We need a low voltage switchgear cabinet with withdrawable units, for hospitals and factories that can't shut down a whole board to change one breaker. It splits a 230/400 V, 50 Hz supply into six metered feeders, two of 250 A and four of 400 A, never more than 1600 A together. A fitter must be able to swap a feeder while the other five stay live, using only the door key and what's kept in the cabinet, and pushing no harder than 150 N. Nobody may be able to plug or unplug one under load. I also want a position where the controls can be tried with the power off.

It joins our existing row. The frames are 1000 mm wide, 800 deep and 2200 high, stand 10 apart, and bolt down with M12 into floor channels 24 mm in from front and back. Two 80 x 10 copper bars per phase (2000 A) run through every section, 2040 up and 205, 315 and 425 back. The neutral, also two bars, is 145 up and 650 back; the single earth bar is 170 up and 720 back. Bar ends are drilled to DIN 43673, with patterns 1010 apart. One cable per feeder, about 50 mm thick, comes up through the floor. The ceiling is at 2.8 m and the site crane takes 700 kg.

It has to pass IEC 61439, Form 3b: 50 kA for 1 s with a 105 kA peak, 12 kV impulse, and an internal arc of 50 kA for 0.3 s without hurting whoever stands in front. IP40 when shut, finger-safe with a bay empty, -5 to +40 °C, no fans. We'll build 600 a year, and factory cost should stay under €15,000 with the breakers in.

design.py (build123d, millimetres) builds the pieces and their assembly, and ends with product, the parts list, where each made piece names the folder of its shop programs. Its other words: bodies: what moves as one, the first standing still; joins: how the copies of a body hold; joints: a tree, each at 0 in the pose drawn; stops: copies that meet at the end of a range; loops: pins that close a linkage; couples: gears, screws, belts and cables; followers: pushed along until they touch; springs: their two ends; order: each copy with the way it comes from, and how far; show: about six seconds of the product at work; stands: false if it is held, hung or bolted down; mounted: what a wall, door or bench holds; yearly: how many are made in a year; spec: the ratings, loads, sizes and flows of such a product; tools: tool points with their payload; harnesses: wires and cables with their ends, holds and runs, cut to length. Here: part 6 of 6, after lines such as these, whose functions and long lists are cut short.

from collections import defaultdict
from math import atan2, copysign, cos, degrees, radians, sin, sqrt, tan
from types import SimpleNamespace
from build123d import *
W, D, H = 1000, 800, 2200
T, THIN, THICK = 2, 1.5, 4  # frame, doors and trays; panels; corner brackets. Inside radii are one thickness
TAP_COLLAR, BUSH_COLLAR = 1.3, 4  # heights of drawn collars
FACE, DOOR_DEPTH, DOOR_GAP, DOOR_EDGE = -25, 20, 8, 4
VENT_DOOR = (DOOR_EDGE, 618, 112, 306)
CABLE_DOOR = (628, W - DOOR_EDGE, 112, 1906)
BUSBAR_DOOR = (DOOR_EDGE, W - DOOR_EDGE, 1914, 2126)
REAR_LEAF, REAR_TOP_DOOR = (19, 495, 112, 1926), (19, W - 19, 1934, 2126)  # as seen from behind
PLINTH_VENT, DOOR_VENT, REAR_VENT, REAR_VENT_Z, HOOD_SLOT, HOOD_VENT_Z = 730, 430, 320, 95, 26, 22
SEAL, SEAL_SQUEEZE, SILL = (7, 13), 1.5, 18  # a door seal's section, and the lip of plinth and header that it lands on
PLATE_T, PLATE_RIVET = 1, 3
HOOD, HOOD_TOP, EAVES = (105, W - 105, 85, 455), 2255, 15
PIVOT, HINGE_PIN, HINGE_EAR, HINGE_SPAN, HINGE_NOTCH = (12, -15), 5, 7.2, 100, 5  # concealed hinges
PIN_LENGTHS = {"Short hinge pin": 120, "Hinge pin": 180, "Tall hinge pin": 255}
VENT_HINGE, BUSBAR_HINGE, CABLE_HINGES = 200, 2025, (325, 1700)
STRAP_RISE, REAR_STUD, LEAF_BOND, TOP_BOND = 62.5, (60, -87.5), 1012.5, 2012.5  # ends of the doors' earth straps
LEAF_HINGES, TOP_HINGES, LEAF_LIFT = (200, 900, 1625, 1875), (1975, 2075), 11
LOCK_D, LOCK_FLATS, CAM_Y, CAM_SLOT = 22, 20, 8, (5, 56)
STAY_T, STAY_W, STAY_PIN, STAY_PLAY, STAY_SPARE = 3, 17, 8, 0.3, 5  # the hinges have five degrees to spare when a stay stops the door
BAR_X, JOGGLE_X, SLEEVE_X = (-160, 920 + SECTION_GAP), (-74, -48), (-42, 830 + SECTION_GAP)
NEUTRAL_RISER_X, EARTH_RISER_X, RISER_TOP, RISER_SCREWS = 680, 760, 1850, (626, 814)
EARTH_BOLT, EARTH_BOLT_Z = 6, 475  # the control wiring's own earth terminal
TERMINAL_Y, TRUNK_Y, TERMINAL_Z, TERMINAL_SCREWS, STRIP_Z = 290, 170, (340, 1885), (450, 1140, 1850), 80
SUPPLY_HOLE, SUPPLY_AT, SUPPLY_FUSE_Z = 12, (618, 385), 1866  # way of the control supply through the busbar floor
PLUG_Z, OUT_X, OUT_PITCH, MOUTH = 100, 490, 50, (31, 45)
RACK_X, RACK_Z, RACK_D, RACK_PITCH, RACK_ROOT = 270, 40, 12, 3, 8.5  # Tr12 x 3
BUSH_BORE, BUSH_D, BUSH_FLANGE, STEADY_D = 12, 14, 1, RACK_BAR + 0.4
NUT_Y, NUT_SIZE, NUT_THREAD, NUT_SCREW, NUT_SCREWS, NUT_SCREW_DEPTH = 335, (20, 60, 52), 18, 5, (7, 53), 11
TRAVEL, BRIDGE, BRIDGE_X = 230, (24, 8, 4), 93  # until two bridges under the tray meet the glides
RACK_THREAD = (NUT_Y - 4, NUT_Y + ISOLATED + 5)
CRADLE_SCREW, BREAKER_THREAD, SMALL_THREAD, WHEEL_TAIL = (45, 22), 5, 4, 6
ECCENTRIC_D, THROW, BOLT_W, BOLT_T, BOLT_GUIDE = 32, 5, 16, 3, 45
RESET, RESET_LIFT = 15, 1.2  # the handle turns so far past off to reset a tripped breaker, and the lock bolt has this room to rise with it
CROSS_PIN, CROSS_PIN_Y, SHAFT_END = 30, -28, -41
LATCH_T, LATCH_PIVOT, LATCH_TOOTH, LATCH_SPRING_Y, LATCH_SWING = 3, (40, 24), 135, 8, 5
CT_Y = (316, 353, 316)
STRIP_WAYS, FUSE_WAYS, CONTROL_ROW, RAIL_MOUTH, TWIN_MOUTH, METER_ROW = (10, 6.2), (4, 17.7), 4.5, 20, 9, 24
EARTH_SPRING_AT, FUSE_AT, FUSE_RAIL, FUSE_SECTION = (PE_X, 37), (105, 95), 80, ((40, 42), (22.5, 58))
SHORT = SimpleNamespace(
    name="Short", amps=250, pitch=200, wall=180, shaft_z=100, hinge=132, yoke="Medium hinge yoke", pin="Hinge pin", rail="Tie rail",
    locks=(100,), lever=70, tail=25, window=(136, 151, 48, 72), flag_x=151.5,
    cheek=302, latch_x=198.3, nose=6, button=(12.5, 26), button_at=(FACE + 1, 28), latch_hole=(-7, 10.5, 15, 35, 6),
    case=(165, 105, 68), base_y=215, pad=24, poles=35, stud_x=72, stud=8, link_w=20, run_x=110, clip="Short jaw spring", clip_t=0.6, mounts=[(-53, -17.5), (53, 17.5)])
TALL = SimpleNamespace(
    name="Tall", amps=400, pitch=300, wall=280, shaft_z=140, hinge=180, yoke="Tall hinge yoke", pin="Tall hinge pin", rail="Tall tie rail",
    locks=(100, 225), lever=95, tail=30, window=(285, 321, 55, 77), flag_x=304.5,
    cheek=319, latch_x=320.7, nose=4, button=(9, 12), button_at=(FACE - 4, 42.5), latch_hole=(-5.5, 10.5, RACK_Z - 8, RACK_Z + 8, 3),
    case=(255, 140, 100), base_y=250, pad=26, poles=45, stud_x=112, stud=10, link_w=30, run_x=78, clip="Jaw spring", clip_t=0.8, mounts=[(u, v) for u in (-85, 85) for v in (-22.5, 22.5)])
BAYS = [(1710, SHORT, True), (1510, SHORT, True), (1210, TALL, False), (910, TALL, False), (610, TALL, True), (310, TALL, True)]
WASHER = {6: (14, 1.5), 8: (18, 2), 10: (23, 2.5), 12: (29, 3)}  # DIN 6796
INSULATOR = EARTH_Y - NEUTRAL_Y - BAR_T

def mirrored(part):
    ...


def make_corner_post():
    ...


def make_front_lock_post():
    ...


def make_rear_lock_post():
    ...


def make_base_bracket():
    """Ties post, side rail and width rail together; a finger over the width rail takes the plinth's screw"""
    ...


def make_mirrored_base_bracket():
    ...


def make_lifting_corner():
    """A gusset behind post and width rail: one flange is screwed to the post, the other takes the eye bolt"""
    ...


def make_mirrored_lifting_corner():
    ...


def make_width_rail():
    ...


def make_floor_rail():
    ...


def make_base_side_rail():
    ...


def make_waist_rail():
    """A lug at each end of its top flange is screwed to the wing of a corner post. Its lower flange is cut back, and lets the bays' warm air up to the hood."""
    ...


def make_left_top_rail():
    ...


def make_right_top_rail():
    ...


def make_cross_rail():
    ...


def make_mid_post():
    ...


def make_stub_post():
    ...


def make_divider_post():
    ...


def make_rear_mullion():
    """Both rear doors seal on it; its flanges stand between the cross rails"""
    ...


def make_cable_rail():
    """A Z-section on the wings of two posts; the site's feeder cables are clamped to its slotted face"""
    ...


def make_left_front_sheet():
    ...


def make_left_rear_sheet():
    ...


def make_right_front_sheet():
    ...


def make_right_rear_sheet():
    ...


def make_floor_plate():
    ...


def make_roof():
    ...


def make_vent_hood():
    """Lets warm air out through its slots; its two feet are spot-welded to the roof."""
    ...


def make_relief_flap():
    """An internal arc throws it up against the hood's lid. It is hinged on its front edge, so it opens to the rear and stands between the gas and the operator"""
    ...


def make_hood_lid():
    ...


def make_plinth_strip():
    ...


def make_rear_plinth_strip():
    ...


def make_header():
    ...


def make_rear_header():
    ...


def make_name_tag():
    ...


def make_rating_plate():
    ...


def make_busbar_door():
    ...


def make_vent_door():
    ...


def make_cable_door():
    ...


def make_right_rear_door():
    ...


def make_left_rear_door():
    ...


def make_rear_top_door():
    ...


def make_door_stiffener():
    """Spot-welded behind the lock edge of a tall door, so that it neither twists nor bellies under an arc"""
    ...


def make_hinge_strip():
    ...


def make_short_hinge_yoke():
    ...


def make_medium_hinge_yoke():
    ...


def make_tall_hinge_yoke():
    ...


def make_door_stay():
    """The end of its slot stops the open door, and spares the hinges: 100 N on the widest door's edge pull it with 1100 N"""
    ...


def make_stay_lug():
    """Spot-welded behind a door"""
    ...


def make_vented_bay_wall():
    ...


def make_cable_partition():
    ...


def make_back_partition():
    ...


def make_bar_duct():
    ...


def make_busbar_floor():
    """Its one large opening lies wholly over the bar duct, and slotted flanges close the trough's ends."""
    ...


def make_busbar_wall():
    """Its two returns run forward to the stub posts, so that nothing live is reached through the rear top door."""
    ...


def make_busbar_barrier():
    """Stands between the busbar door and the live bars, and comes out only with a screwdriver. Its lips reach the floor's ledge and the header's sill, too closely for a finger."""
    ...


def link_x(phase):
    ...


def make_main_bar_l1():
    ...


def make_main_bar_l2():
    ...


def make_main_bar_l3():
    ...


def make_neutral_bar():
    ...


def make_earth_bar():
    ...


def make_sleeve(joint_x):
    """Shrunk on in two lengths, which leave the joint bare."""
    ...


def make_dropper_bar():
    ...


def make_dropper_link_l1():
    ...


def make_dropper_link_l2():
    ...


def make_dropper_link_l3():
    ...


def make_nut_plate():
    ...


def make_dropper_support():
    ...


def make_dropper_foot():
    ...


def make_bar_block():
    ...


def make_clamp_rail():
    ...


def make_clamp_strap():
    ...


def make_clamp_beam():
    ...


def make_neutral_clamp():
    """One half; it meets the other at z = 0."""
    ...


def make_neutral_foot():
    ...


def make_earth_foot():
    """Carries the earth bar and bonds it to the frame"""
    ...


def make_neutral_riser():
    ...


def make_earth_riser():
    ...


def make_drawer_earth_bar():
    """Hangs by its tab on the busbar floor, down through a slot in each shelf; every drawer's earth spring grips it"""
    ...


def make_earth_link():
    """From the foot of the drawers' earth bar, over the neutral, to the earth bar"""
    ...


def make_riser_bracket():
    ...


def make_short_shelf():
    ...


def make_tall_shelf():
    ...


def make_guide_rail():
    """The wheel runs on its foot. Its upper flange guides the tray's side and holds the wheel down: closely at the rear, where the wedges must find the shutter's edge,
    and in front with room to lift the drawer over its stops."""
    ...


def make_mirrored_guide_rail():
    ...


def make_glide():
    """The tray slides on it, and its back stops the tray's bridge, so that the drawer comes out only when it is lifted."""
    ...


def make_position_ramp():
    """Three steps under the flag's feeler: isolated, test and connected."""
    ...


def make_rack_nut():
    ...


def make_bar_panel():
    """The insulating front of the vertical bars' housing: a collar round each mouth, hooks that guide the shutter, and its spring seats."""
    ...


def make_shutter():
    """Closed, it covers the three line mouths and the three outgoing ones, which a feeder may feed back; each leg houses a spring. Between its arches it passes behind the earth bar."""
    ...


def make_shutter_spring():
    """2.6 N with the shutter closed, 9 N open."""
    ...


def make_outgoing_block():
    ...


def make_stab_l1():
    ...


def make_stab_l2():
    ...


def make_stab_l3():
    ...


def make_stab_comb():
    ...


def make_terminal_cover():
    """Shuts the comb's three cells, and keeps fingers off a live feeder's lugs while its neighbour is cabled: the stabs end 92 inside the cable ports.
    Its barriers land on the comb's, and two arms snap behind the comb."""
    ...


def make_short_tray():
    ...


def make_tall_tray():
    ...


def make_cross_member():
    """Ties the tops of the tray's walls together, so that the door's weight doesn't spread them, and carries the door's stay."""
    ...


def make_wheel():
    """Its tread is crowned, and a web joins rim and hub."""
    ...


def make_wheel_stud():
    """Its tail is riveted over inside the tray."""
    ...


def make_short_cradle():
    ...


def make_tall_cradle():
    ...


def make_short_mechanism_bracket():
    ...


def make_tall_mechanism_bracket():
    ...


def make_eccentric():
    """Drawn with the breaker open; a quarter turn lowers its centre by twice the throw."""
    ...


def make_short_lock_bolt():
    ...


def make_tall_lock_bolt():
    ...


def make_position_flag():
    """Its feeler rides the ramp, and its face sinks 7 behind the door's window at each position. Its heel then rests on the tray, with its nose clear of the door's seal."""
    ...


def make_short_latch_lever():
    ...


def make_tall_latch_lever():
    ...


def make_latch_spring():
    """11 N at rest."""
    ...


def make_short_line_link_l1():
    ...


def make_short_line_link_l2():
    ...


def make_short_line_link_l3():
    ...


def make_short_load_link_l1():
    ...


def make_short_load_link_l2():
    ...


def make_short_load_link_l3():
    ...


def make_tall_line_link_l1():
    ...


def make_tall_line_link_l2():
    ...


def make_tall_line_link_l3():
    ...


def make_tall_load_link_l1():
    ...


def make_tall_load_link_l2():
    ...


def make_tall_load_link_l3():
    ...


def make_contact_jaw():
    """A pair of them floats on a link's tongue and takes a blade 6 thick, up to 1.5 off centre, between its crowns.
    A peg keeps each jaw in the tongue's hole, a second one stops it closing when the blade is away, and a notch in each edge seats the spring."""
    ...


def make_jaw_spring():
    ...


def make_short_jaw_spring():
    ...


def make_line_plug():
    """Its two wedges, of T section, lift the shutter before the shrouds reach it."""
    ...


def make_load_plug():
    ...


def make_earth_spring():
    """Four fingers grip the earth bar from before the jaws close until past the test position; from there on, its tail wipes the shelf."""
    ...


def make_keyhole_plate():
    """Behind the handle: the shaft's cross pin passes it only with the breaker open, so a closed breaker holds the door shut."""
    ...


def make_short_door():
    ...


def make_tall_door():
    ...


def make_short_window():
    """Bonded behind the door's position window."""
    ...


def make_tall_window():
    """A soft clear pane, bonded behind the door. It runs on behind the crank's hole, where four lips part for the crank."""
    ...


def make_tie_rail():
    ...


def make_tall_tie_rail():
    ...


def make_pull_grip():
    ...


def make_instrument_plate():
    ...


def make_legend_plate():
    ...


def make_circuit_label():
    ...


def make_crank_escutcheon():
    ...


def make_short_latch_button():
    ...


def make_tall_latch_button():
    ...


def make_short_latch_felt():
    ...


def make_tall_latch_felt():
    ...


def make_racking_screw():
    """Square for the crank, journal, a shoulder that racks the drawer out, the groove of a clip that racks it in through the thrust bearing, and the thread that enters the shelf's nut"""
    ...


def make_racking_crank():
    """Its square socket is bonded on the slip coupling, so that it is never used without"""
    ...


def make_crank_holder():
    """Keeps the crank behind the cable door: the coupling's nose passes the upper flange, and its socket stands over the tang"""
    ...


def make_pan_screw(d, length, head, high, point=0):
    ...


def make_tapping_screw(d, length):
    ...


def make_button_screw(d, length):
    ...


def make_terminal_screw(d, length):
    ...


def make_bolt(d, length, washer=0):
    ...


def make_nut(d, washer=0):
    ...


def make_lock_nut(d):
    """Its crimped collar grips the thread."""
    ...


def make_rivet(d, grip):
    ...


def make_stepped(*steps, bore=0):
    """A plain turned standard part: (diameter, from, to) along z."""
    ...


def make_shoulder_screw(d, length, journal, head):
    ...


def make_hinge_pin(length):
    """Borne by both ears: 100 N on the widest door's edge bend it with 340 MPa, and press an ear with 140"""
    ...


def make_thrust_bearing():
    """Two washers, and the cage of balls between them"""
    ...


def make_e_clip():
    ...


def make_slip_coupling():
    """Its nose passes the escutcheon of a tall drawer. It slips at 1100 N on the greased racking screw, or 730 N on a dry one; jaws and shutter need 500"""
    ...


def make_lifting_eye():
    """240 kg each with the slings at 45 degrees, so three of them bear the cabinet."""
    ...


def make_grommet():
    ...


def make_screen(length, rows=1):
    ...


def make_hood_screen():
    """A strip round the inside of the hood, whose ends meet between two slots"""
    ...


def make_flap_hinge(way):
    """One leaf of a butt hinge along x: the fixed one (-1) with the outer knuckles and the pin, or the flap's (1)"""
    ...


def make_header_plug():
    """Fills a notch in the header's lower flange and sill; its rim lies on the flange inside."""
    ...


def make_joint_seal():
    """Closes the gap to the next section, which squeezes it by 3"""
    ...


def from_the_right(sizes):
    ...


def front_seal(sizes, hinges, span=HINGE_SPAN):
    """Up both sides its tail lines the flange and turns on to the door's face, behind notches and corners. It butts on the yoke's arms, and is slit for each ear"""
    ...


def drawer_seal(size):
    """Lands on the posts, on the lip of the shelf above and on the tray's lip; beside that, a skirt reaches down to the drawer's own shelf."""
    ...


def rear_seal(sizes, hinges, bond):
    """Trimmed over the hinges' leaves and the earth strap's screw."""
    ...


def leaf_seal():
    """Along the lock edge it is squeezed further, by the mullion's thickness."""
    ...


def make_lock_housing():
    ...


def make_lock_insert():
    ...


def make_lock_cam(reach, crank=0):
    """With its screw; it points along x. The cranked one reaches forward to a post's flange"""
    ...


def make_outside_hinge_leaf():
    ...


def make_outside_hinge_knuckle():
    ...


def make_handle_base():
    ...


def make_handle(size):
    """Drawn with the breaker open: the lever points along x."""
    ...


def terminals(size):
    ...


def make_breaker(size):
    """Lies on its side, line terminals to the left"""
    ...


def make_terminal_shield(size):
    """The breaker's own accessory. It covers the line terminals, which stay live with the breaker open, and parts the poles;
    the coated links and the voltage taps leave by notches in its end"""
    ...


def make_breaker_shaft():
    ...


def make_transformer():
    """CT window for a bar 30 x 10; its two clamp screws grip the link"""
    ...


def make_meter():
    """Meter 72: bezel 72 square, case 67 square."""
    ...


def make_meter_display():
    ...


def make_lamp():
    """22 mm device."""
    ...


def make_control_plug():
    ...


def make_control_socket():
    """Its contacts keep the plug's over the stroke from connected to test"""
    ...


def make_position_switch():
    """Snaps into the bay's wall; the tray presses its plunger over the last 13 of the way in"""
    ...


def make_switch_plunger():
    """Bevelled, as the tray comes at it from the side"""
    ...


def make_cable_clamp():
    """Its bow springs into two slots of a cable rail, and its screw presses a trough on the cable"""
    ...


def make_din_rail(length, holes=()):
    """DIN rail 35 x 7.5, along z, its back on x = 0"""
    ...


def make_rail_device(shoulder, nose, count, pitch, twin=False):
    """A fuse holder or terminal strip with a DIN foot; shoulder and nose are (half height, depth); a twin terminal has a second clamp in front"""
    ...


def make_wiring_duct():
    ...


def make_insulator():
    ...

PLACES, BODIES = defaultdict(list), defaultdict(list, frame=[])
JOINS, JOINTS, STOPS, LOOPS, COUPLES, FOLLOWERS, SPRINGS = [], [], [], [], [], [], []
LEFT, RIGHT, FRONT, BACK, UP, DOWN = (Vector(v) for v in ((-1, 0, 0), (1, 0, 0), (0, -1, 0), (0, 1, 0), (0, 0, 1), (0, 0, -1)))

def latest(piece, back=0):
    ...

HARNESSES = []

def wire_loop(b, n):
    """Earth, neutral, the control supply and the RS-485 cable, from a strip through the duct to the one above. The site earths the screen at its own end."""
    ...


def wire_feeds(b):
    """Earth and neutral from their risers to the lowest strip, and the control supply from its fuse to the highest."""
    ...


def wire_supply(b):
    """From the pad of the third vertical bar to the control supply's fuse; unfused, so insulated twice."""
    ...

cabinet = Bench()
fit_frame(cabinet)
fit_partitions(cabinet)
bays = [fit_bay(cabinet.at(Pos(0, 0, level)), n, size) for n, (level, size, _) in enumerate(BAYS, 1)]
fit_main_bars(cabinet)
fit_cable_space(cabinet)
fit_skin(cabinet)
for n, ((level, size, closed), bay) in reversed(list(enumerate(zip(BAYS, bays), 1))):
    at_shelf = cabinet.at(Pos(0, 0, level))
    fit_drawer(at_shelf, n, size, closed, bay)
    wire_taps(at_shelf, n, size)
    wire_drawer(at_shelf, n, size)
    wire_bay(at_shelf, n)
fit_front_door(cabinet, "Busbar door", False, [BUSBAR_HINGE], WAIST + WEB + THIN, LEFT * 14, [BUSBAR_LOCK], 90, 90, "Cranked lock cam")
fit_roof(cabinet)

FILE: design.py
for n in range(2, len(BAYS) + 1):
    wire_loop(cabinet, n)
wire_feeds(cabinet)
wire_supply(cabinet)


def copies(piece, part):
    return [spot * part for spot in PLACES[piece]]


if __name__ == "__main__":
    assembly = Compound(children=[
        *copies("Corner post", make_corner_post()),  # Corner post
        *copies("Front lock post", make_front_lock_post()),  # Front lock post
        *copies("Rear lock post", make_rear_lock_post()),  # Rear lock post
        *copies("Width rail", make_width_rail()),  # Width rail
        *copies("Floor rail", make_floor_rail()),  # Floor rail
        *copies("Base side rail", make_base_side_rail()),  # Base side rail
        *copies("Waist rail", make_waist_rail()),  # Waist rail
        *copies("Left top rail", make_left_top_rail()),  # Left top rail
        *copies("Right top rail", make_right_top_rail()),  # Right top rail
        *copies("Cross rail", make_cross_rail()),  # Cross rail
        *copies("Mid post", make_mid_post()),  # Mid post
        *copies("Stub post", make_stub_post()),  # Stub post
        *copies("Divider post", make_divider_post()),  # Divider post
        *copies("Rear mullion", make_rear_mullion()),  # Rear mullion
        *copies("Cable rail", make_cable_rail()),  # Cable rail
        *copies("Left front sheet", make_left_front_sheet()),  # Left front sheet
        *copies("Left rear sheet", make_left_rear_sheet()),  # Left rear sheet
        *copies("Right front sheet", make_right_front_sheet()),  # Right front sheet
        *copies("Right rear sheet", make_right_rear_sheet()),  # Right rear sheet
        *copies("Floor plate", make_floor_plate()),  # Floor plate
        *copies("Roof", make_roof()),  # Roof
        *copies("Vent hood", make_vent_hood()),  # Vent hood
        *copies("Hood lid", make_hood_lid()),  # Hood lid
        *copies("Relief flap", make_relief_flap()),  # Relief flap
        *copies("Hinge strip", make_hinge_strip()),  # Hinge strip
        *copies("Vented bay wall", make_vented_bay_wall()),  # Vented bay wall
        *copies("Cable partition", make_cable_partition()),  # Cable partition
        *copies("Back partition", make_back_partition()),  # Back partition
        *copies("Bar duct", make_bar_duct()),  # Bar duct
        *copies("Busbar floor", make_busbar_floor()),  # Busbar floor
        *copies("Busbar wall", make_busbar_wall()),  # Busbar wall
        *copies("Clamp rail", make_clamp_rail()),  # Clamp rail
        *copies("Clamp strap", make_clamp_strap()),  # Clamp strap
        *copies("Clamp beam", make_clamp_beam()),  # Clamp beam
        *copies("Neutral foot", make_neutral_foot()),  # Neutral foot
        *copies("Riser bracket", make_riser_bracket()),  # Riser bracket
        *copies("Short shelf", make_short_shelf()),  # Short shelf
        *copies("Tall shelf", make_tall_shelf()),  # Tall shelf
        *copies("Guide rail", make_guide_rail()),  # Guide rail
        *copies("Mirrored guide rail", make_mirrored_guide_rail()),  # Mirrored guide rail
        *copies("Short tray", make_short_tray()),  # Short tray
        *copies("Tall tray", make_tall_tray()),  # Tall tray
        *copies("Cross member", make_cross_member()),  # Cross member
        *copies("Short cradle", make_short_cradle()),  # Short cradle
        *copies("Tall cradle", make_tall_cradle()),  # Tall cradle
        *copies("Short mechanism bracket", make_short_mechanism_bracket()),  # Short mechanism bracket
        *copies("Tall mechanism bracket", make_tall_mechanism_bracket()),  # Tall mechanism bracket
        *copies("Keyhole plate", make_keyhole_plate()),  # Keyhole plate
        *copies("Plinth strip", make_plinth_strip()),  # Plinth strip
        *copies("Rear plinth strip", make_rear_plinth_strip()),  # Rear plinth strip
        *copies("Header", make_header()),  # Header
        *copies("Rear header", make_rear_header()),  # Rear header
        *copies("Busbar door", make_busbar_door()),  # Busbar door
        *copies("Vent door", make_vent_door()),  # Vent door
        *copies("Cable door", make_cable_door()),  # Cable door
        *copies("Right rear door", make_right_rear_door()),  # Right rear door
        *copies("Left rear door", make_left_rear_door()),  # Left rear door
        *copies("Rear top door", make_rear_top_door()),  # Rear top door
        *copies("Short door", make_short_door()),  # Short door
        *copies("Tall door", make_tall_door()),  # Tall door
        *copies("Short hinge yoke", make_short_hinge_yoke()),  # Short hinge yoke
        *copies("Medium hinge yoke", make_medium_hinge_yoke()),  # Medium hinge yoke
        *copies("Tall hinge yoke", make_tall_hinge_yoke()),  # Tall hinge yoke
        *copies("Stay lug", make_stay_lug()),  # Stay lug
        *copies("Door stay", make_door_stay()),  # Door stay
        *copies("Tie rail", make_tie_rail()),  # Tie rail
        *copies("Tall tie rail", make_tall_tie_rail()),  # Tall tie rail
        *copies("Door stiffener", make_door_stiffener()),  # Door stiffener
        *copies("Base bracket", make_base_bracket()),  # Base bracket
        *copies("Mirrored base bracket", make_mirrored_base_bracket()),  # Mirrored base bracket
        *copies("Lifting corner", make_lifting_corner()),  # Lifting corner
        *copies("Mirrored lifting corner", make_mirrored_lifting_corner()),  # Mirrored lifting corner
        *copies("Earth foot", make_earth_foot()),  # Earth foot
        *copies("Short lock bolt", make_short_lock_bolt()),  # Short lock bolt
        *copies("Tall lock bolt", make_tall_lock_bolt()),  # Tall lock bolt
        *copies("Short latch lever", make_short_latch_lever()),  # Short latch lever
        *copies("Tall latch lever", make_tall_latch_lever()),  # Tall latch lever
        *copies("Main bar L1", make_main_bar_l1()),  # Main bar L1
        *copies("Main bar L2", make_main_bar_l2()),  # Main bar L2
        *copies("Main bar L3", make_main_bar_l3()),  # Main bar L3
        *copies("Neutral bar", make_neutral_bar()),  # Neutral bar
        *copies("Earth bar", make_earth_bar()),  # Earth bar
        *copies("Neutral riser", make_neutral_riser()),  # Neutral riser
        *copies("Earth riser", make_earth_riser()),  # Earth riser
        *copies("Dropper bar", make_dropper_bar()),  # Dropper bar
        *copies("Stab L1", make_stab_l1()),  # Stab L1
        *copies("Stab L2", make_stab_l2()),  # Stab L2
        *copies("Stab L3", make_stab_l3()),  # Stab L3
        *copies("Dropper link L1", make_dropper_link_l1()),  # Dropper link L1
        *copies("Dropper link L2", make_dropper_link_l2()),  # Dropper link L2
        *copies("Dropper link L3", make_dropper_link_l3()),  # Dropper link L3
        *copies("Short line link L1", make_short_line_link_l1()),  # Short line link L1
        *copies("Short line link L2", make_short_line_link_l2()),  # Short line link L2
        *copies("Short line link L3", make_short_line_link_l3()),  # Short line link L3
        *copies("Short load link L1", make_short_load_link_l1()),  # Short load link L1
        *copies("Short load link L2", make_short_load_link_l2()),  # Short load link L2
        *copies("Short load link L3", make_short_load_link_l3()),  # Short load link L3
        *copies("Tall line link L1", make_tall_line_link_l1()),  # Tall line link L1
        *copies("Tall line link L2", make_tall_line_link_l2()),  # Tall line link L2
        *copies("Tall line link L3", make_tall_line_link_l3()),  # Tall line link L3
        *copies("Tall load link L1", make_tall_load_link_l1()),  # Tall load link L1
        *copies("Tall load link L2", make_tall_load_link_l2()),  # Tall load link L2
        *copies("Tall load link L3", make_tall_load_link_l3()),  # Tall load link L3
        *copies("Name tag", make_name_tag()),  # Name tag
        *copies("Rating plate", make_rating_plate()),  # Rating plate
        *copies("Dropper support", make_dropper_support()),  # Dropper support
        *copies("Dropper foot", make_dropper_foot()),  # Dropper foot
        *copies("Bar block", make_bar_block()),  # Bar block
        *copies("Neutral clamp", make_neutral_clamp()),  # Neutral clamp
        *copies("Glide", make_glide()),  # Glide
        *copies("Position ramp", make_position_ramp()),  # Position ramp
        *copies("Wheel", make_wheel()),  # Wheel
        *copies("Eccentric", make_eccentric()),  # Eccentric
        *copies("Rack nut", make_rack_nut()),  # Rack nut
        *copies("Racking screw", make_racking_screw()),  # Racking screw
        *copies("Racking crank", make_racking_crank()),  # Racking crank
        *copies("Crank holder", make_crank_holder()),  # Crank holder
        *copies("Wheel stud", make_wheel_stud()),  # Wheel stud
        *copies("Bar panel", make_bar_panel()),  # Bar panel
        *copies("Shutter", make_shutter()),  # Shutter
        *copies("Outgoing block", make_outgoing_block()),  # Outgoing block
        *copies("Stab comb", make_stab_comb()),  # Stab comb
        *copies("Terminal cover", make_terminal_cover()),  # Terminal cover
        *copies("Line plug", make_line_plug()),  # Line plug
        *copies("Load plug", make_load_plug()),  # Load plug
        *copies("Position flag", make_position_flag()),  # Position flag
        *copies("Contact jaw", make_contact_jaw()),  # Contact jaw
        *copies("Jaw spring", make_jaw_spring()),  # Jaw spring
        *copies("Earth spring", make_earth_spring()),  # Earth spring
        *copies("Shutter spring", make_shutter_spring()),  # Shutter spring
        *copies("Latch spring", make_latch_spring()),  # Latch spring
        *copies("Pull grip", make_pull_grip()),  # Pull grip
        *copies("Instrument plate", make_instrument_plate()),  # Instrument plate
        *copies("Legend plate", make_legend_plate()),  # Legend plate
        *copies("Circuit label", make_circuit_label()),  # Circuit label
        *copies("Crank escutcheon", make_crank_escutcheon()),  # Crank escutcheon
        *copies("Short latch button", make_short_latch_button()),  # Short latch button
        *copies("Tall latch button", make_tall_latch_button()),  # Tall latch button
        *copies("Busbar barrier", make_busbar_barrier()),  # Busbar barrier
        *copies("Nut plate", make_nut_plate()),  # Nut plate
        *copies("Drawer earth bar", make_drawer_earth_bar()),  # Drawer earth bar
        *copies("Earth link", make_earth_link()),  # Earth link
        *copies("Short jaw spring", make_short_jaw_spring()),  # Short jaw spring
        *copies("Short window", make_short_window()),  # Short window
        *copies("Tall window", make_tall_window()),  # Tall window
        *copies("Short latch felt", make_short_latch_felt()),  # Short latch felt
        *copies("Tall latch felt", make_tall_latch_felt()),  # Tall latch felt
        *copies("Frame screw", make_tapping_screw(5.5, 13)),  # Frame screw
        *copies("Grip screw", make_tapping_screw(5.5, 19)),  # Grip screw
        *copies("Small screw", make_tapping_screw(4.2, 9.5)),  # Small screw
        *copies("Plate screw", make_tapping_screw(3.5, 9.5)),  # Plate screw
        *copies("Corner screw", make_button_screw(8, 12)),  # Corner screw
        *copies("Plinth screw", make_button_screw(6, 35)),  # Plinth screw
        *copies("Screw M5x10", make_pan_screw(5, 10, 9.5, 3.7)),  # Screw M5x10
        *copies("Breaker screw", make_pan_screw(5, 35, 9.5, 3.7)),  # Breaker screw
        *copies("Handle screw", make_pan_screw(4, 14, 8, 3.1)),  # Handle screw
        *copies("Terminal screw M8", make_terminal_screw(8, 16)),  # Terminal screw M8
        *copies("Terminal screw M10", make_terminal_screw(10, 20)),  # Terminal screw M10
        *copies("Clamp bolt", make_bolt(8, 150)),  # Clamp bolt
        *copies("Clamp stud", make_stepped((8, -190, 0))),  # Clamp stud
        *copies("Neutral clamp bolt", make_bolt(8, 140, WASHER[8][1])),  # Neutral clamp bolt
        *copies("Bolt M10x20", make_bolt(10, 20)),  # Bolt M10x20
        *copies("Earth bolt", make_bolt(EARTH_BOLT, 12, WASHER[EARTH_BOLT][1])),  # Earth bolt
        *copies("Earth screw", make_tapping_screw(4.2, 9.5)),  # Earth screw
        *copies("Bonding screw", make_tapping_screw(5.5, 13)),  # Bonding screw
        *copies("Earth stud", make_stepped((7.5, 0, 1), (6, 1, 12))),  # Earth stud
        *copies("Nut M6", make_nut(6)),  # Nut M6
        *copies("Nut M8", make_nut(8)),  # Nut M8
        *copies("Nut M10", make_nut(10)),  # Nut M10
        *copies("Nut M12", make_nut(12)),  # Nut M12
        *copies("Clamp nut", make_lock_nut(8)),  # Clamp nut
        *copies("Bar bolt M12x40", make_bolt(12, 40, WASHER[12][1])),  # Bar bolt M12x40
        *copies("Bar bolt M12x55", make_bolt(12, 55, WASHER[12][1])),  # Bar bolt M12x55
        *copies("Bar nut", make_nut(12, WASHER[12][1])),  # Bar nut
        *copies("Shoulder screw", make_shoulder_screw(SMALL_THREAD, 4, 6, 10)),  # Shoulder screw
        *copies("Stay screw", make_shoulder_screw(5.5, 8, STAY_PIN, 13)),  # Stay screw
        *copies("Weld stud", make_stepped((9, 0, 1), (8, 1, 40))),  # Weld stud
        *copies("Plinth spacer", make_stepped((10, 0, -FACE), bore=6.4)),  # Plinth spacer
        *copies("Header spacer", make_stepped((16, 0, -FACE - T), bore=9.2)),  # Header spacer
        *copies("Clamp spacer", make_stepped((16, 0, -FACE - T), bore=9.2)),  # Clamp spacer
        *copies("Hinge pin", make_hinge_pin(PIN_LENGTHS["Hinge pin"])),  # Hinge pin
        *copies("Short hinge pin", make_hinge_pin(PIN_LENGTHS["Short hinge pin"])),  # Short hinge pin
        *copies("Tall hinge pin", make_hinge_pin(PIN_LENGTHS["Tall hinge pin"])),  # Tall hinge pin
        *copies("Cross pin", make_stepped((3, 0, CROSS_PIN))),  # Cross pin
        *copies("Plate rivet", make_rivet(PLATE_RIVET, PLATE_T + T)),  # Plate rivet
        *copies("Rack bush", make_stepped((BUSH_D, -T - BUSH_COLLAR, 0), (20, 0, BUSH_FLANGE), bore=BUSH_BORE)),  # Rack bush
        *copies("Rack clip", make_e_clip()),  # Rack clip
        *copies("Rack thrust bearing", make_thrust_bearing()),  # Rack thrust bearing
        *copies("Slip coupling", make_slip_coupling()),  # Slip coupling
        *copies("Grease jar", make_stepped((36, 0, 15), (40, 15, 25))),  # Grease jar
        *copies("Lifting eye", make_lifting_eye()),  # Lifting eye
        *copies("Cable grommet", make_grommet()),  # Cable grommet
        *copies("Wire grommet", make_stepped((SUPPLY_HOLE + 1, -2, 0), (SUPPLY_HOLE, 0, THIN), (SUPPLY_HOLE + 4, THIN, THIN + 2), bore=8)),  # Wire grommet
        *copies("Cable clamp", make_cable_clamp()),  # Cable clamp
        *copies("Vent door seal", front_seal(VENT_DOOR, [VENT_HINGE])),  # Vent door seal
        *copies("Busbar door seal", front_seal(BUSBAR_DOOR, [BUSBAR_HINGE])),  # Busbar door seal
        *copies("Cable door seal", mirrored(front_seal(from_the_right(CABLE_DOOR), CABLE_HINGES))),  # Cable door seal
        *copies("Right rear door seal", leaf_seal()),  # Right rear door seal
        *copies("Left rear door seal", mirrored(leaf_seal())),  # Left rear door seal
        *copies("Rear top door seal", mirrored(rear_seal(from_the_right(REAR_TOP_DOOR), TOP_HINGES, TOP_BOND))),  # Rear top door seal
        *copies("Short door seal", drawer_seal(SHORT)),  # Short door seal
        *copies("Tall door seal", drawer_seal(TALL)),  # Tall door seal
        *copies("Joint seal", make_joint_seal()),  # Joint seal
        *copies("Plinth screen", make_screen(PLINTH_VENT)),  # Plinth screen
        *copies("Door screen", make_screen(DOOR_VENT, 3)),  # Door screen
        *copies("Rear screen", make_screen(REAR_VENT)),  # Rear screen
        *copies("Hood screen", make_hood_screen()),  # Hood screen
        *copies("Header plug", make_header_plug()),  # Header plug
        *copies("Flap hinge base", make_flap_hinge(-1)),  # Flap hinge base
        *copies("Flap hinge leaf", make_flap_hinge(1)),  # Flap hinge leaf
        *copies("Lock housing", make_lock_housing()),  # Lock housing
        *copies("Lock insert", make_lock_insert()),  # Lock insert
        *copies("Lock nut", make_nut(LOCK_D)),  # Lock nut
        *copies("Short lock cam", make_lock_cam(20)),  # Short lock cam
        *copies("Lock cam", make_lock_cam(26)),  # Lock cam
        *copies("Cranked lock cam", make_lock_cam(35, CAM_Y - T)),  # Cranked lock cam
        *copies("Outside hinge leaf", make_outside_hinge_leaf()),  # Outside hinge leaf
        *copies("Outside hinge knuckle", make_outside_hinge_knuckle()),  # Outside hinge knuckle
        *copies("Sleeve L1", make_sleeve(link_x(0))),  # Sleeve L1
        *copies("Sleeve L2", make_sleeve(link_x(1))),  # Sleeve L2
        *copies("Sleeve L3", make_sleeve(link_x(2))),  # Sleeve L3
        *copies("Neutral sleeve", make_sleeve(NEUTRAL_RISER_X)),  # Neutral sleeve
        *copies("Standoff insulator", make_insulator()),  # Standoff insulator
        *copies("Terminal rail", make_din_rail(TERMINAL_Z[1] - TERMINAL_Z[0], [z - TERMINAL_Z[0] for z in TERMINAL_SCREWS])),  # Terminal rail
        *copies("Fuse rail", make_din_rail(FUSE_RAIL)),  # Fuse rail
        *copies("Terminal strip", make_rail_device((24, 26), (12, 38), *STRIP_WAYS, twin=True)),  # Terminal strip
        *copies("Fuse holder", make_rail_device(*FUSE_SECTION, *FUSE_WAYS)),  # Fuse holder
        *copies("Supply fuse", make_rail_device(*FUSE_SECTION, 1, FUSE_WAYS[1])),  # Supply fuse
        *copies("Wiring duct", make_wiring_duct()),  # Wiring duct
        *copies("Control plug", make_control_plug()),  # Control plug
        *copies("Control socket", make_control_socket()),  # Control socket
        *copies("Position switch", make_position_switch()),  # Position switch
        *copies("Switch plunger", make_switch_plunger()),  # Switch plunger
        *copies("Meter", make_meter()),  # Meter
        *copies("Meter display", make_meter_display()),  # Meter display
        *copies("Red lamp", make_lamp()),  # Red lamp
        *copies("Green lamp", make_lamp()),  # Green lamp
        *copies("Lamp nut", make_nut(22)),  # Lamp nut
        *copies("Breaker 250 A", make_breaker(SHORT)),  # Breaker 250 A
        *copies("Breaker shaft 250 A", make_breaker_shaft()),  # Breaker shaft 250 A
        *copies("Terminal shield 250 A", make_terminal_shield(SHORT)),  # Terminal shield 250 A
        *copies("Short handle base", make_handle_base()),  # Short handle base
        *copies("Short handle", make_handle(SHORT)),  # Short handle
        *copies("Transformer 250 A", make_transformer()),  # Transformer 250 A
        *copies("Breaker 400 A", make_breaker(TALL)),  # Breaker 400 A
        *copies("Breaker shaft 400 A", make_breaker_shaft()),  # Breaker shaft 400 A
        *copies("Terminal shield 400 A", make_terminal_shield(TALL)),  # Terminal shield 400 A
        *copies("Tall handle base", make_handle_base()),  # Tall handle base
        *copies("Tall handle", make_handle(TALL)),  # Tall handle
        *copies("Transformer 400 A", make_transformer()),  # Transformer 400 A
    ])


def made(name, material, finish, **more):
    return name, {"folder": name.lower().replace(" ", "_"), "material": material, "finish": finish, **more}


def bought(name, sold_as, finish=None, material=None, grams=None, *threads):
    return name, {key: value for key, value in dict(bought=sold_as, finish=finish, material=material, grams=grams, threads=threads).items() if value}


def thread(male, d, pitch, start, end):
    return {"male": male, "d": d, "pitch": pitch, "from": start, "to": end}


def terminal_threads(size):
    y = size.base_y - size.pad
    return [thread(False, size.stud, {8: 1.25, 10: 1.5}[size.stud], (u, y, v), (u, y + 18, v)) for u, v in terminals(size)]


GALVANISED = ("galvanised steel DX51D", "zinc steel")
PAINTED = ("steel DC01", "#dcdde3 paint")  # light grey epoxy powder
PLATED = ("mild steel S235", "zinc steel")
STRONG = ("structural steel S355", "zinc steel")
TINNED = ("copper ETP", "tin")
NICKELLED = ("copper ETP", "nickel")  # contact bars that are longer than the tin and silver baths
COPPER = ("copper ETP", "copper")
PHASE_COLOURS = {"L1": "#c8901c", "L2": "#1d5c48", "L3": "#a8222a"}  # of the sleeves, and of the epoxy coat on stabs and drawer links
BLACK, YELLOW_ZINC = "#18181b plastic", "yellow zinc steel"
LOCK = "quarter-turn cabinet lock 22 with double-bit insert and detent"
HINGE = "outside cabinet hinge 46, 180 degrees"
BUTT_HINGE = "weld-on butt hinge 60 x 36"
MESH = "woven stainless wire mesh, opening 0.9, 56% open, cut {}"
METER = "multifunction power meter 72 x 72, 230/400 V 5 A 2 W, RS-485"
SWITCH = "snap-in bevel plunger limit switch with return spring, 250 V 5 A"
BREAKER = "moulded case circuit breaker 3-pole 400 V {} A 50 kA with rotary operator, shaft and two auxiliary contacts"
SHIELD = "snap-on long terminal shield IP40 with phase barriers, 3-pole, frame {}"
HANDLE = "door-coupling rotary handle with detents and padlock slide, lever {}"

PIECES = dict([
    *[made(name, *GALVANISED) for name in (
        "Corner post", "Front lock post", "Rear lock post", "Width rail", "Floor rail", "Base side rail", "Waist rail", "Left top rail",
        "Right top rail", "Cross rail", "Mid post", "Stub post", "Divider post", "Cable rail", "Left front sheet", "Left rear sheet",
        "Right front sheet", "Right rear sheet", "Floor plate", "Roof", "Vent hood", "Hood lid", "Vented bay wall", "Cable partition",
        "Back partition", "Bar duct", "Busbar floor", "Busbar wall", "Clamp rail", "Clamp strap", "Clamp beam", "Neutral foot", "Riser bracket",
        "Short shelf", "Tall shelf", "Guide rail", "Short tray", "Tall tray", "Short cradle", "Tall cradle", "Short mechanism bracket",
        "Tall mechanism bracket", "Rear mullion", "Cross member", "Crank holder", "Relief flap", "Mirrored guide rail")],
    *[made(name, *PAINTED) for name in (
        "Plinth strip", "Rear plinth strip", "Header", "Rear header", "Busbar door", "Vent door", "Cable door", "Right rear door", "Left rear door",
        "Rear top door", "Short door", "Tall door", "Tie rail", "Tall tie rail", "Door stiffener", "Stay lug")],
    *[made(f"{span} hinge yoke", STRONG[0], PAINTED[1]) for span in ("Short", "Medium", "Tall")],
    *[made(name, *STRONG) for name in (
        "Hinge strip", "Base bracket", "Mirrored base bracket", "Lifting corner", "Mirrored lifting corner", "Short lock bolt", "Tall lock bolt",
        "Short latch lever", "Tall latch lever", "Eccentric")],
    *[made(name, *PLATED) for name in ("Earth foot", "Keyhole plate", "Door stay", "Racking crank")],
    *[made(name, *TINNED) for name in ("Main bar L1", "Main bar L2", "Main bar L3", "Neutral bar", "Earth bar")],
    *[made(f"Stab {phase}", COPPER[0], f"{colour} plastic") for phase, colour in PHASE_COLOURS.items()],
    *[made(name, *COPPER) for name in ("Neutral riser", "Earth riser")],  # bare, with bolted joints only
    made("Dropper bar", *NICKELLED),
    *[made(f"Dropper link {phase}", *TINNED) for phase in PHASE_COLOURS],
    *[made(f"{size.name} {side} link {phase}", COPPER[0], f"{colour} plastic") for size in (SHORT, TALL) for side in ("line", "load") for phase, colour in PHASE_COLOURS.items()],
    made("Name tag", "aluminium 5052-H32", "white paint"),
    made("Rating plate", "aluminium 5052-H32", "aluminium"),
    made("Dropper support", "SMC", "#8c2f24 plastic"),
    made("Dropper foot", "GPO-3 laminate", "#8c2f24 plastic"),
    made("Bar block", "SMC", BLACK),
    made("Neutral clamp", "SMC", "#b9b8b6 plastic"),
    made("Glide", "acetal (POM)", "white plastic", set=True),
    made("Position ramp", "acetal (POM)", "white plastic", set=True),
    made("Wheel", "acetal (POM)", "white plastic"),
    made("Rack nut", "brass C360", "brass", threads=[thread(False, RACK_D, RACK_PITCH, (0, 0, RACK_Z), (0, NUT_THREAD, RACK_Z))]),
    made("Racking screw", "free-cutting steel 11SMnPb30", "zinc steel", threads=[thread(True, RACK_D, RACK_PITCH, (0, RACK_THREAD[0], 0), (0, RACK_THREAD[1], 0))]),
    made("Wheel stud", "cold-heading steel C10C", "zinc steel", set=True),
    made("Bar panel", "PC V0", "#c9cbc8 plastic"),
    made("Shutter", "PBT-GF30 V0", "#c0281e plastic"),
    made("Outgoing block", "PA6-GF30 V0", BLACK),
    made("Stab comb", "SMC", "#8c2f24 plastic"),
    made("Terminal cover", "PC V0", "clear"),
    made("Line plug", "PA6-GF30 V0", BLACK),
    made("Load plug", "PA6-GF30 V0", BLACK),
    made("Position flag", "PA6", "#d0303c plastic"),
    made("Contact jaw", "copper ETP", "silver"),
    made("Jaw spring", "spring steel", "blackened steel", flexible=True),
    made("Earth spring", "phosphor bronze", "tin"),
    made("Shutter spring", "spring steel", "blackened steel"),
    made("Latch spring", "spring steel", "blackened steel"),
    made("Pull grip", "PA6-GF30", BLACK),
    made("Instrument plate", "ABS V0", "#24232b plastic"),
    made("Legend plate", "ABS", "white plastic"),
    made("Circuit label", "ABS", "#2b3858 plastic"),
    made("Crank escutcheon", "ABS", BLACK),
    made("Short latch button", "ABS", "#ecd6a4 plastic"),
    made("Tall latch button", "ABS", BLACK),
    made("Busbar barrier", *GALVANISED),
    made("Nut plate", *STRONG),
    made("Drawer earth bar", *NICKELLED),
    made("Earth link", *TINNED),
    made("Short jaw spring", "spring steel", "blackened steel", flexible=True),
    made("Short window", "PC V0", "clear"),
    made("Tall window", "TPU", "clear"),
    *[made(f"{size.name} latch felt", "felt", "light grey felt") for size in (SHORT, TALL)],
    bought("Frame screw", "TAPPING 5.5x13", YELLOW_ZINC),
    bought("Grip screw", "TAPPING 5.5x19", YELLOW_ZINC),
    bought("Small screw", "TAPPING 4.2x9.5"),
    bought("Plate screw", "TAPPING 3.5x9.5"),
    bought("Corner screw", "ISO7380 M8x12", YELLOW_ZINC),
    bought("Plinth screw", "ISO7380 M6x35", YELLOW_ZINC),
    bought("Screw M5x10", "ISO7045 M5x10"),
    bought("Breaker screw", "ISO7045 M5x35"),
    bought("Handle screw", "ISO7045 M4x14", "blackened steel"),
    bought("Terminal screw M8", "socket head screw M8x16 8.8 with captive conical washer", "zinc steel", "steel", 14, thread(True, 8, 1.25, (0, 0, 0), (0, 0, -14))),
    bought("Terminal screw M10", "socket head screw M10x20 8.8 with captive conical washer", "zinc steel", "steel", 28, thread(True, 10, 1.5, (0, 0, 0), (0, 0, -17.5))),
    bought("Clamp bolt", "ISO4017 M8x150", "stainless steel"),
    bought("Clamp stud", "ROD M8x190", "stainless steel"),
    bought("Neutral clamp bolt", "hexagon bolt M8x140 A2 with captive conical washer", "stainless steel", "stainless steel 304", 62, thread(True, 8, 1.25, (0, 0, -110), (0, 0, -138))),
    bought("Bolt M10x20", "ISO4017 M10x20"),
    bought("Earth bolt", "hexagon bolt M6x12 8.8 with captive conical lock washer", YELLOW_ZINC, "steel", 6, thread(True, EARTH_BOLT, 1, (0, 0, 0), (0, 0, -10.5))),
    bought("Earth screw", "TAPPING 4.2x9.5", YELLOW_ZINC),
    bought("Bonding screw", "TAPPING 5.5x13", YELLOW_ZINC),
    bought("Earth stud", "weld stud ISO 13918 PT M6x12", "copper", "mild steel S235", 3, thread(True, 6, 1, (0, 0, 1), (0, 0, 12))),
    bought("Nut M6", "ISO4032 M6"),
    bought("Nut M8", "ISO4032 M8"),
    bought("Nut M10", "ISO4032 M10"),
    bought("Nut M12", "ISO4032 M12"),
    bought("Clamp nut", "all-metal lock nut ISO 7042 M8 A2", "stainless steel", "stainless steel 304", 6, thread(False, 8, 1.25, (0, 0, 0), (0, 0, 8))),
    bought("Bar bolt M12x40", "hexagon bolt M12x40 8.8 with captive conical washer", "zinc steel", "steel", 62, thread(True, 12, 1.75, (0, 0, 0), (0, 0, -37))),
    bought("Bar bolt M12x55", "hexagon bolt M12x55 8.8 with captive conical washer", "zinc steel", "steel", 74, thread(True, 12, 1.75, (0, 0, 0), (0, 0, -52))),

    bought("Bar nut", "hexagon nut M12 class 8 with captive conical washer", "zinc steel", "steel", 24, thread(False, 12, 1.75, (0, 0, 0), (0, 0, 13.8))),
    bought("Shoulder screw", "shoulder screw M4 with locking patch, shoulder 6 x 3.4", "zinc steel", "steel", 3, thread(True, 4, 0.7, (0, 0, 0), (0, 0, -4))),
    bought("Stay screw", "thread-forming shoulder screw 5.5x8, shoulder 8 x 3.4", "zinc steel", "steel", 6, thread(True, 5.5, -1.8, (0, 0, 0), (0, 0, -8))),
    bought("Weld stud", "weld stud ISO 13918 PT M8x40", "copper", "mild steel S235", 15, thread(True, 8, 1.25, (0, 0, 3), (0, 0, 40))),
    bought("Plinth spacer", "spacer sleeve 10 x 6.4 x 25", "zinc steel", "steel", 9),
    bought("Header spacer", "spacer sleeve 16 x 9.2 x 23", "zinc steel", "steel", 24),
    bought("Clamp spacer", "spacer sleeve 16 x 9.2 x 23", "zinc steel", "steel", 24),
    *[bought(pin, f"headed hinge pin {HINGE_PIN} c11 x {length}, hardened and tempered", "zinc steel", "steel C45", round(0.15 * length)) for pin, length in PIN_LENGTHS.items()],
    bought("Cross pin", "ISO2338 3x30"),
    bought("Plate rivet", "RIVET 3x3", "blackened steel"),
    bought("Rack bush", "flanged plain bush 12 x 14 x 7", "bronze", "bronze", 4),
    bought("Rack clip", "DIN6799 12"),
    bought("Rack thrust bearing", "ball thrust bearing 51102, 15 x 28 x 9, greased", "steel", "bearing steel 100Cr6", 23),
    bought("Slip coupling", "preset slip coupling 1.2 N m, both ways, square 9", "blackened steel", "steel", 190),
    bought("Grease jar", "jar of contact grease 10 ml with brush in its screw lid and adhesive base", "white plastic", "PA6", 31),
    bought("Lifting eye", "eye bolt DIN 580 M12", YELLOW_ZINC, "steel", 180, thread(True, 12, 1.75, (0, 0, 0), (0, 0, -20.5))),
    bought("Cable grommet", "stepped cable grommet for a 64 hole", "black rubber", "rubber EPDM", 25),
    bought("Wire grommet", "open grommet 8 for a 12 hole", "black rubber", "rubber EPDM", 1),
    bought("Cable clamp", "bow cable clamp 46 to 52 with pressure screw and trough", "zinc steel", "steel", 75),
    *[bought(f"{door} door seal", f"self-adhesive hollow door seal 7 x 13 with a flat tail, {metres} m", f"{colour} rubber", "rubber EPDM", round(55 * metres))
      for door, metres, colour in (("Vent", 1.5, "grey"), ("Busbar", 2.3, "grey"), ("Cable", 4.1, "black"), ("Short", 1.55, "black"), ("Tall", 1.75, "black"))],
    *[bought(f"{name} seal", f"self-adhesive hollow door seal 7 x 13, {metres} m", f"{colour} rubber", "rubber EPDM", round(45 * metres))
      for name, metres, colour in (("Right rear door", 4.55, "grey"), ("Left rear door", 4.6, "grey"), ("Rear top door", 2.25, "grey"), ("Joint", 5.95, "black"))],
    bought("Plinth screen", MESH.format("746 x 42"), "stainless steel", "stainless steel 304", 30),
    bought("Door screen", MESH.format("446 x 126"), "stainless steel", "stainless steel 304", 54),
    bought("Rear screen", MESH.format("336 x 42"), "stainless steel", "stainless steel 304", 14),
    bought("Hood screen", MESH.format("2300 x 42"), "stainless steel", "stainless steel 304", 88),
    bought("Header plug", "rubber blanking plug 26 x 17", "black rubber", "rubber EPDM", 3),
    bought("Flap hinge base", BUTT_HINGE, "zinc steel", "mild steel S235", 19),
    bought("Flap hinge leaf", BUTT_HINGE, "zinc steel", "mild steel S235", 14),
    bought("Lock housing", LOCK, "black paint", "zinc", 55, thread(True, LOCK_D, 1.5, (0, FACE, 0), (0, CAM_Y - 1, 0))),
    bought("Lock insert", LOCK, "chrome", "zinc", 22, thread(False, 6, 1, (0, CAM_Y, 0), (0, CAM_Y - 10, 0))),
    bought("Lock nut", "lock nut M22x1.5", "zinc steel", "steel", 10, thread(False, LOCK_D, 1.5, (0, 0, 0), (0, 0, 5))),
    bought("Short lock cam", "straight cam 20 with screw M6", "zinc steel", "steel", 14, thread(True, 6, 1, (0, CAM_Y, 0), (0, CAM_Y - 8, 0))),
    bought("Lock cam", "straight cam 26 with screw M6", "zinc steel", "steel", 16, thread(True, 6, 1, (0, CAM_Y, 0), (0, CAM_Y - 8, 0))),
    bought("Cranked lock cam", "cranked cam 35 with screw M6", "zinc steel", "steel", 20, thread(True, 6, 1, (0, CAM_Y, 0), (0, CAM_Y - 8, 0))),
    bought("Outside hinge leaf", HINGE, "black paint", "zinc", 85),
    bought("Outside hinge knuckle", HINGE, "black paint", "zinc", 45),
    *[bought(f"Sleeve {phase}", f"heat-shrink busbar sleeve 80, {name}", f"{colour} plastic", "LDPE", 135) for (phase, colour), name in zip(PHASE_COLOURS.items(), ("yellow", "green", "red"))],
    bought("Neutral sleeve", "heat-shrink busbar sleeve 80, blue", "#1c3c8c plastic", "LDPE", 135),
    bought("Standoff insulator", "standoff insulator 60 high, M10, 1000 V", "#8c2f24 plastic", "BMC", 160, thread(False, 10, 1.5, (0, 0, 0), (0, 0, 20)), thread(False, 10, 1.5, (0, 0, INSULATOR), (0, 0, INSULATOR - 20))),
    bought("Terminal rail", "DIN rail 35 x 7.5, 1545 long", "zinc steel", "galvanised steel DX51D", 540),
    bought("Fuse rail", "DIN rail 35 x 7.5, 80 long", "zinc steel", "galvanised steel DX51D", 28),
    bought("Terminal strip", "terminal strip of 10 twin terminals 2.5 mm2, 800 V 24 A", "grey plastic", "PA6 V0", 110),
    bought("Fuse holder", "fuse holder 4-pole with 10x38 gG fuses, 500 V 2 A", "white plastic", "PA6 V0", 250),
    bought("Supply fuse", "fuse holder 1-pole with 10x38 gG fuse, 500 V 6 A", "white plastic", "PA6 V0", 65),
    bought("Wiring duct", "slotted wiring duct 50 x 60, 1545 long", "grey plastic", "PVC", 600),
    bought("Control plug", "snap-in drawer control plug 16-way, 400 V 10 A", "#3a3d42 plastic", "PA6 V0", 110),
    bought("Control socket", "snap-in bay control socket 16-way, 400 V 10 A", "#3a3d42 plastic", "PA6 V0", 120),
    bought("Position switch", SWITCH, BLACK, "PA6 V0", 12),
    bought("Switch plunger", SWITCH, "white plastic", "acetal (POM)", 1),
    bought("Meter", METER, "#34343a plastic", "ABS V0", 240),
    bought("Meter display", METER, "#4f7078 plastic", "glass", 10),
    bought("Red lamp", "LED pilot lamp 22 mm, red, 230 V 1 W", "#dc1830 plastic", "PC", 22, thread(True, 22, 1.5, (0, 0, 0), (0, 0, -16))),
    bought("Green lamp", "LED pilot lamp 22 mm, green, 230 V 1 W", "#0a8c8c plastic", "PC", 22, thread(True, 22, 1.5, (0, 0, 0), (0, 0, -16))),
    bought("Lamp nut", "ring nut M22x1.5", BLACK, "PA6", 2, thread(False, 22, 1.5, (0, 0, 0), (0, 0, 5))),
    bought("Breaker 250 A", BREAKER.format(SHORT.amps), "#d8d8d4 plastic", "BMC", 2500, *terminal_threads(SHORT)),
    bought("Breaker shaft 250 A", BREAKER.format(SHORT.amps), "zinc steel", "steel", 140),
    bought("Terminal shield 250 A", SHIELD.format(SHORT.amps), "#3a3d42 plastic", "PC V0", 45),
    bought("Short handle base", HANDLE.format(SHORT.lever), BLACK, "PA6-GF30", 60),
    bought("Short handle", HANDLE.format(SHORT.lever), "#323e58 plastic", "PA6-GF30", 70),
    bought("Transformer 250 A", "current transformer 300/5 A class 0.5 with bar clamp", "#2c2c30 plastic", "PC V0", 330),
    bought("Breaker 400 A", BREAKER.format(TALL.amps), "#d8d8d4 plastic", "BMC", 6500, *terminal_threads(TALL)),
    bought("Breaker shaft 400 A", BREAKER.format(TALL.amps), "zinc steel", "steel", 140),
    bought("Terminal shield 400 A", SHIELD.format(TALL.amps), "#3a3d42 plastic", "PC V0", 80),
    bought("Tall handle base", HANDLE.format(TALL.lever), BLACK, "PA6-GF30", 60),
    bought("Tall handle", HANDLE.format(TALL.lever), "#323e58 plastic", "PA6-GF30", 85),
    bought("Transformer 400 A", "current transformer 500/5 A class 0.5 with bar clamp", "#2c2c30 plastic", "PC V0", 330),
])

SERVICE_DOORS = ("door 4", "busbar door", "vent door", "left rear door", "right rear door", "rear top door")
SERVICE_LOCKS = {lock: turn for joint in JOINTS if joint["name"] in SERVICE_DOORS for lock, turn in joint["after"].items()}

# Supplies
#   Main: 230/400 V 50 Hz 2000 A from the next section, at the left bar ends; links and vertical bars (1600 A) feed each drawer's line jaws.
#   Feeders: line jaws, links, breaker (250 or 400 A), links through the transformers, load jaws, stabs; site cables come up through the grommets.
#   Control: 230 V 6 A from the third vertical bar through the supply fuse, terminal strips and control plugs; in each drawer a 2 A fuse feeds the meter, and the lamps by the auxiliary contacts.
#   Metering: 230/400 V from the line terminals by double-insulated taps and three 2 A fuses, and 5 A from the three transformers, to the meter.
#   Signals: breaker state, and RS-485 in a screened twisted pair, leave by the control plug for the terminal strip, where the bay's position switch ends too.
#   Earth: earth bar, its feet, frame; earth link, upright earth bar, earth spring, tray; a wire from the earth riser through strips and plugs to each tray and its door; a strap to each other door.
product = {
    "name": "Low voltage withdrawable switchgear cabinet",
    "yearly": 600,
    "pieces": PIECES,
    "bodies": BODIES,
    "joins": JOINS,
    "joints": JOINTS,
    "stops": STOPS,
    "loops": LOOPS,
    "couples": COUPLES,
    "followers": FOLLOWERS,
    "springs": SPRINGS,
    "harnesses": HARNESSES,
    "order": cabinet.steps,
    "stands": False,
    "mounted": ["Width rail-1", "Width rail-2"],
    "show": [
        {"move": {"handle 1": -90, "cable door lock a": -90, "cable door lock b": -90}, "seconds": 0.5},
        {"move": {"latch 1": LATCH_SWING, "latch 3": LATCH_SWING}, "seconds": 0.2},
        {"move": {"drawer 1": TRAVEL, "drawer 3": TRAVEL, "cable door": 100}, "seconds": 1.6},
        {"move": SERVICE_LOCKS, "seconds": 0.3},
        {"move": dict.fromkeys(SERVICE_DOORS, 100), "seconds": 1.1},
        {"move": dict.fromkeys(SERVICE_DOORS, 0), "seconds": 0.8},
        {"move": dict.fromkeys(SERVICE_LOCKS, 0), "seconds": 0.2},
        {"move": {"drawer 1": 0, "drawer 3": 0, "cable door": 0}, "seconds": 1.2},
        {"move": {"latch 1": 0, "latch 3": 0}, "seconds": 0.2},
        {"move": {"handle 1": 0, "handle 3": 90, "cable door lock a": 0, "cable door lock b": 0}, "seconds": 0.5},
    ],
    "spec": {
        "size": [W + SEAL[1] - BAR_X[0], None, HOOD_TOP],
        "grams": 600000,
        "volts": 400, "amps": 2000, "hz": 50, "ka": 50, "bil_kv": 12, "watts_lost": 1300, "cooling": "AN", "ip": "IP40",
        "mates": [
            ["Main bar L3-1", "bar end 80"], ["Neutral bar-1", "bar end 80"], ["Earth bar-1", "bar end 80"], ["Stab L1-1", "bar end 30"],
            ["Terminal rail-1", "DIN rail"], ["Terminal strip-1", "DIN foot"], ["Fuse holder-1", "DIN foot"],
            ["Instrument plate-1", "22 mm hole"], ["Red lamp-1", "22 mm device"], ["Instrument plate-1", "cutout 72"], ["Meter-1", "meter 72"],
            ["Transformer 400 A-1", "CT window 30", [OUT_X - OUT_PITCH, CT_Y[0] - 16, BAYS[-1][0] + PLUG_Z], list(FRONT)],
        ],
        "work": [{"drive": "handle 3", "by": "hand", "out": "lock bolt 3", "travel": 2 * THROW + RESET_LIFT, "newtons": 50}],
        "swap": {"pull": list(FRONT), "grip": latest("Pull grip"), "release": "latch", "live": True, "tools": False},
    },
}
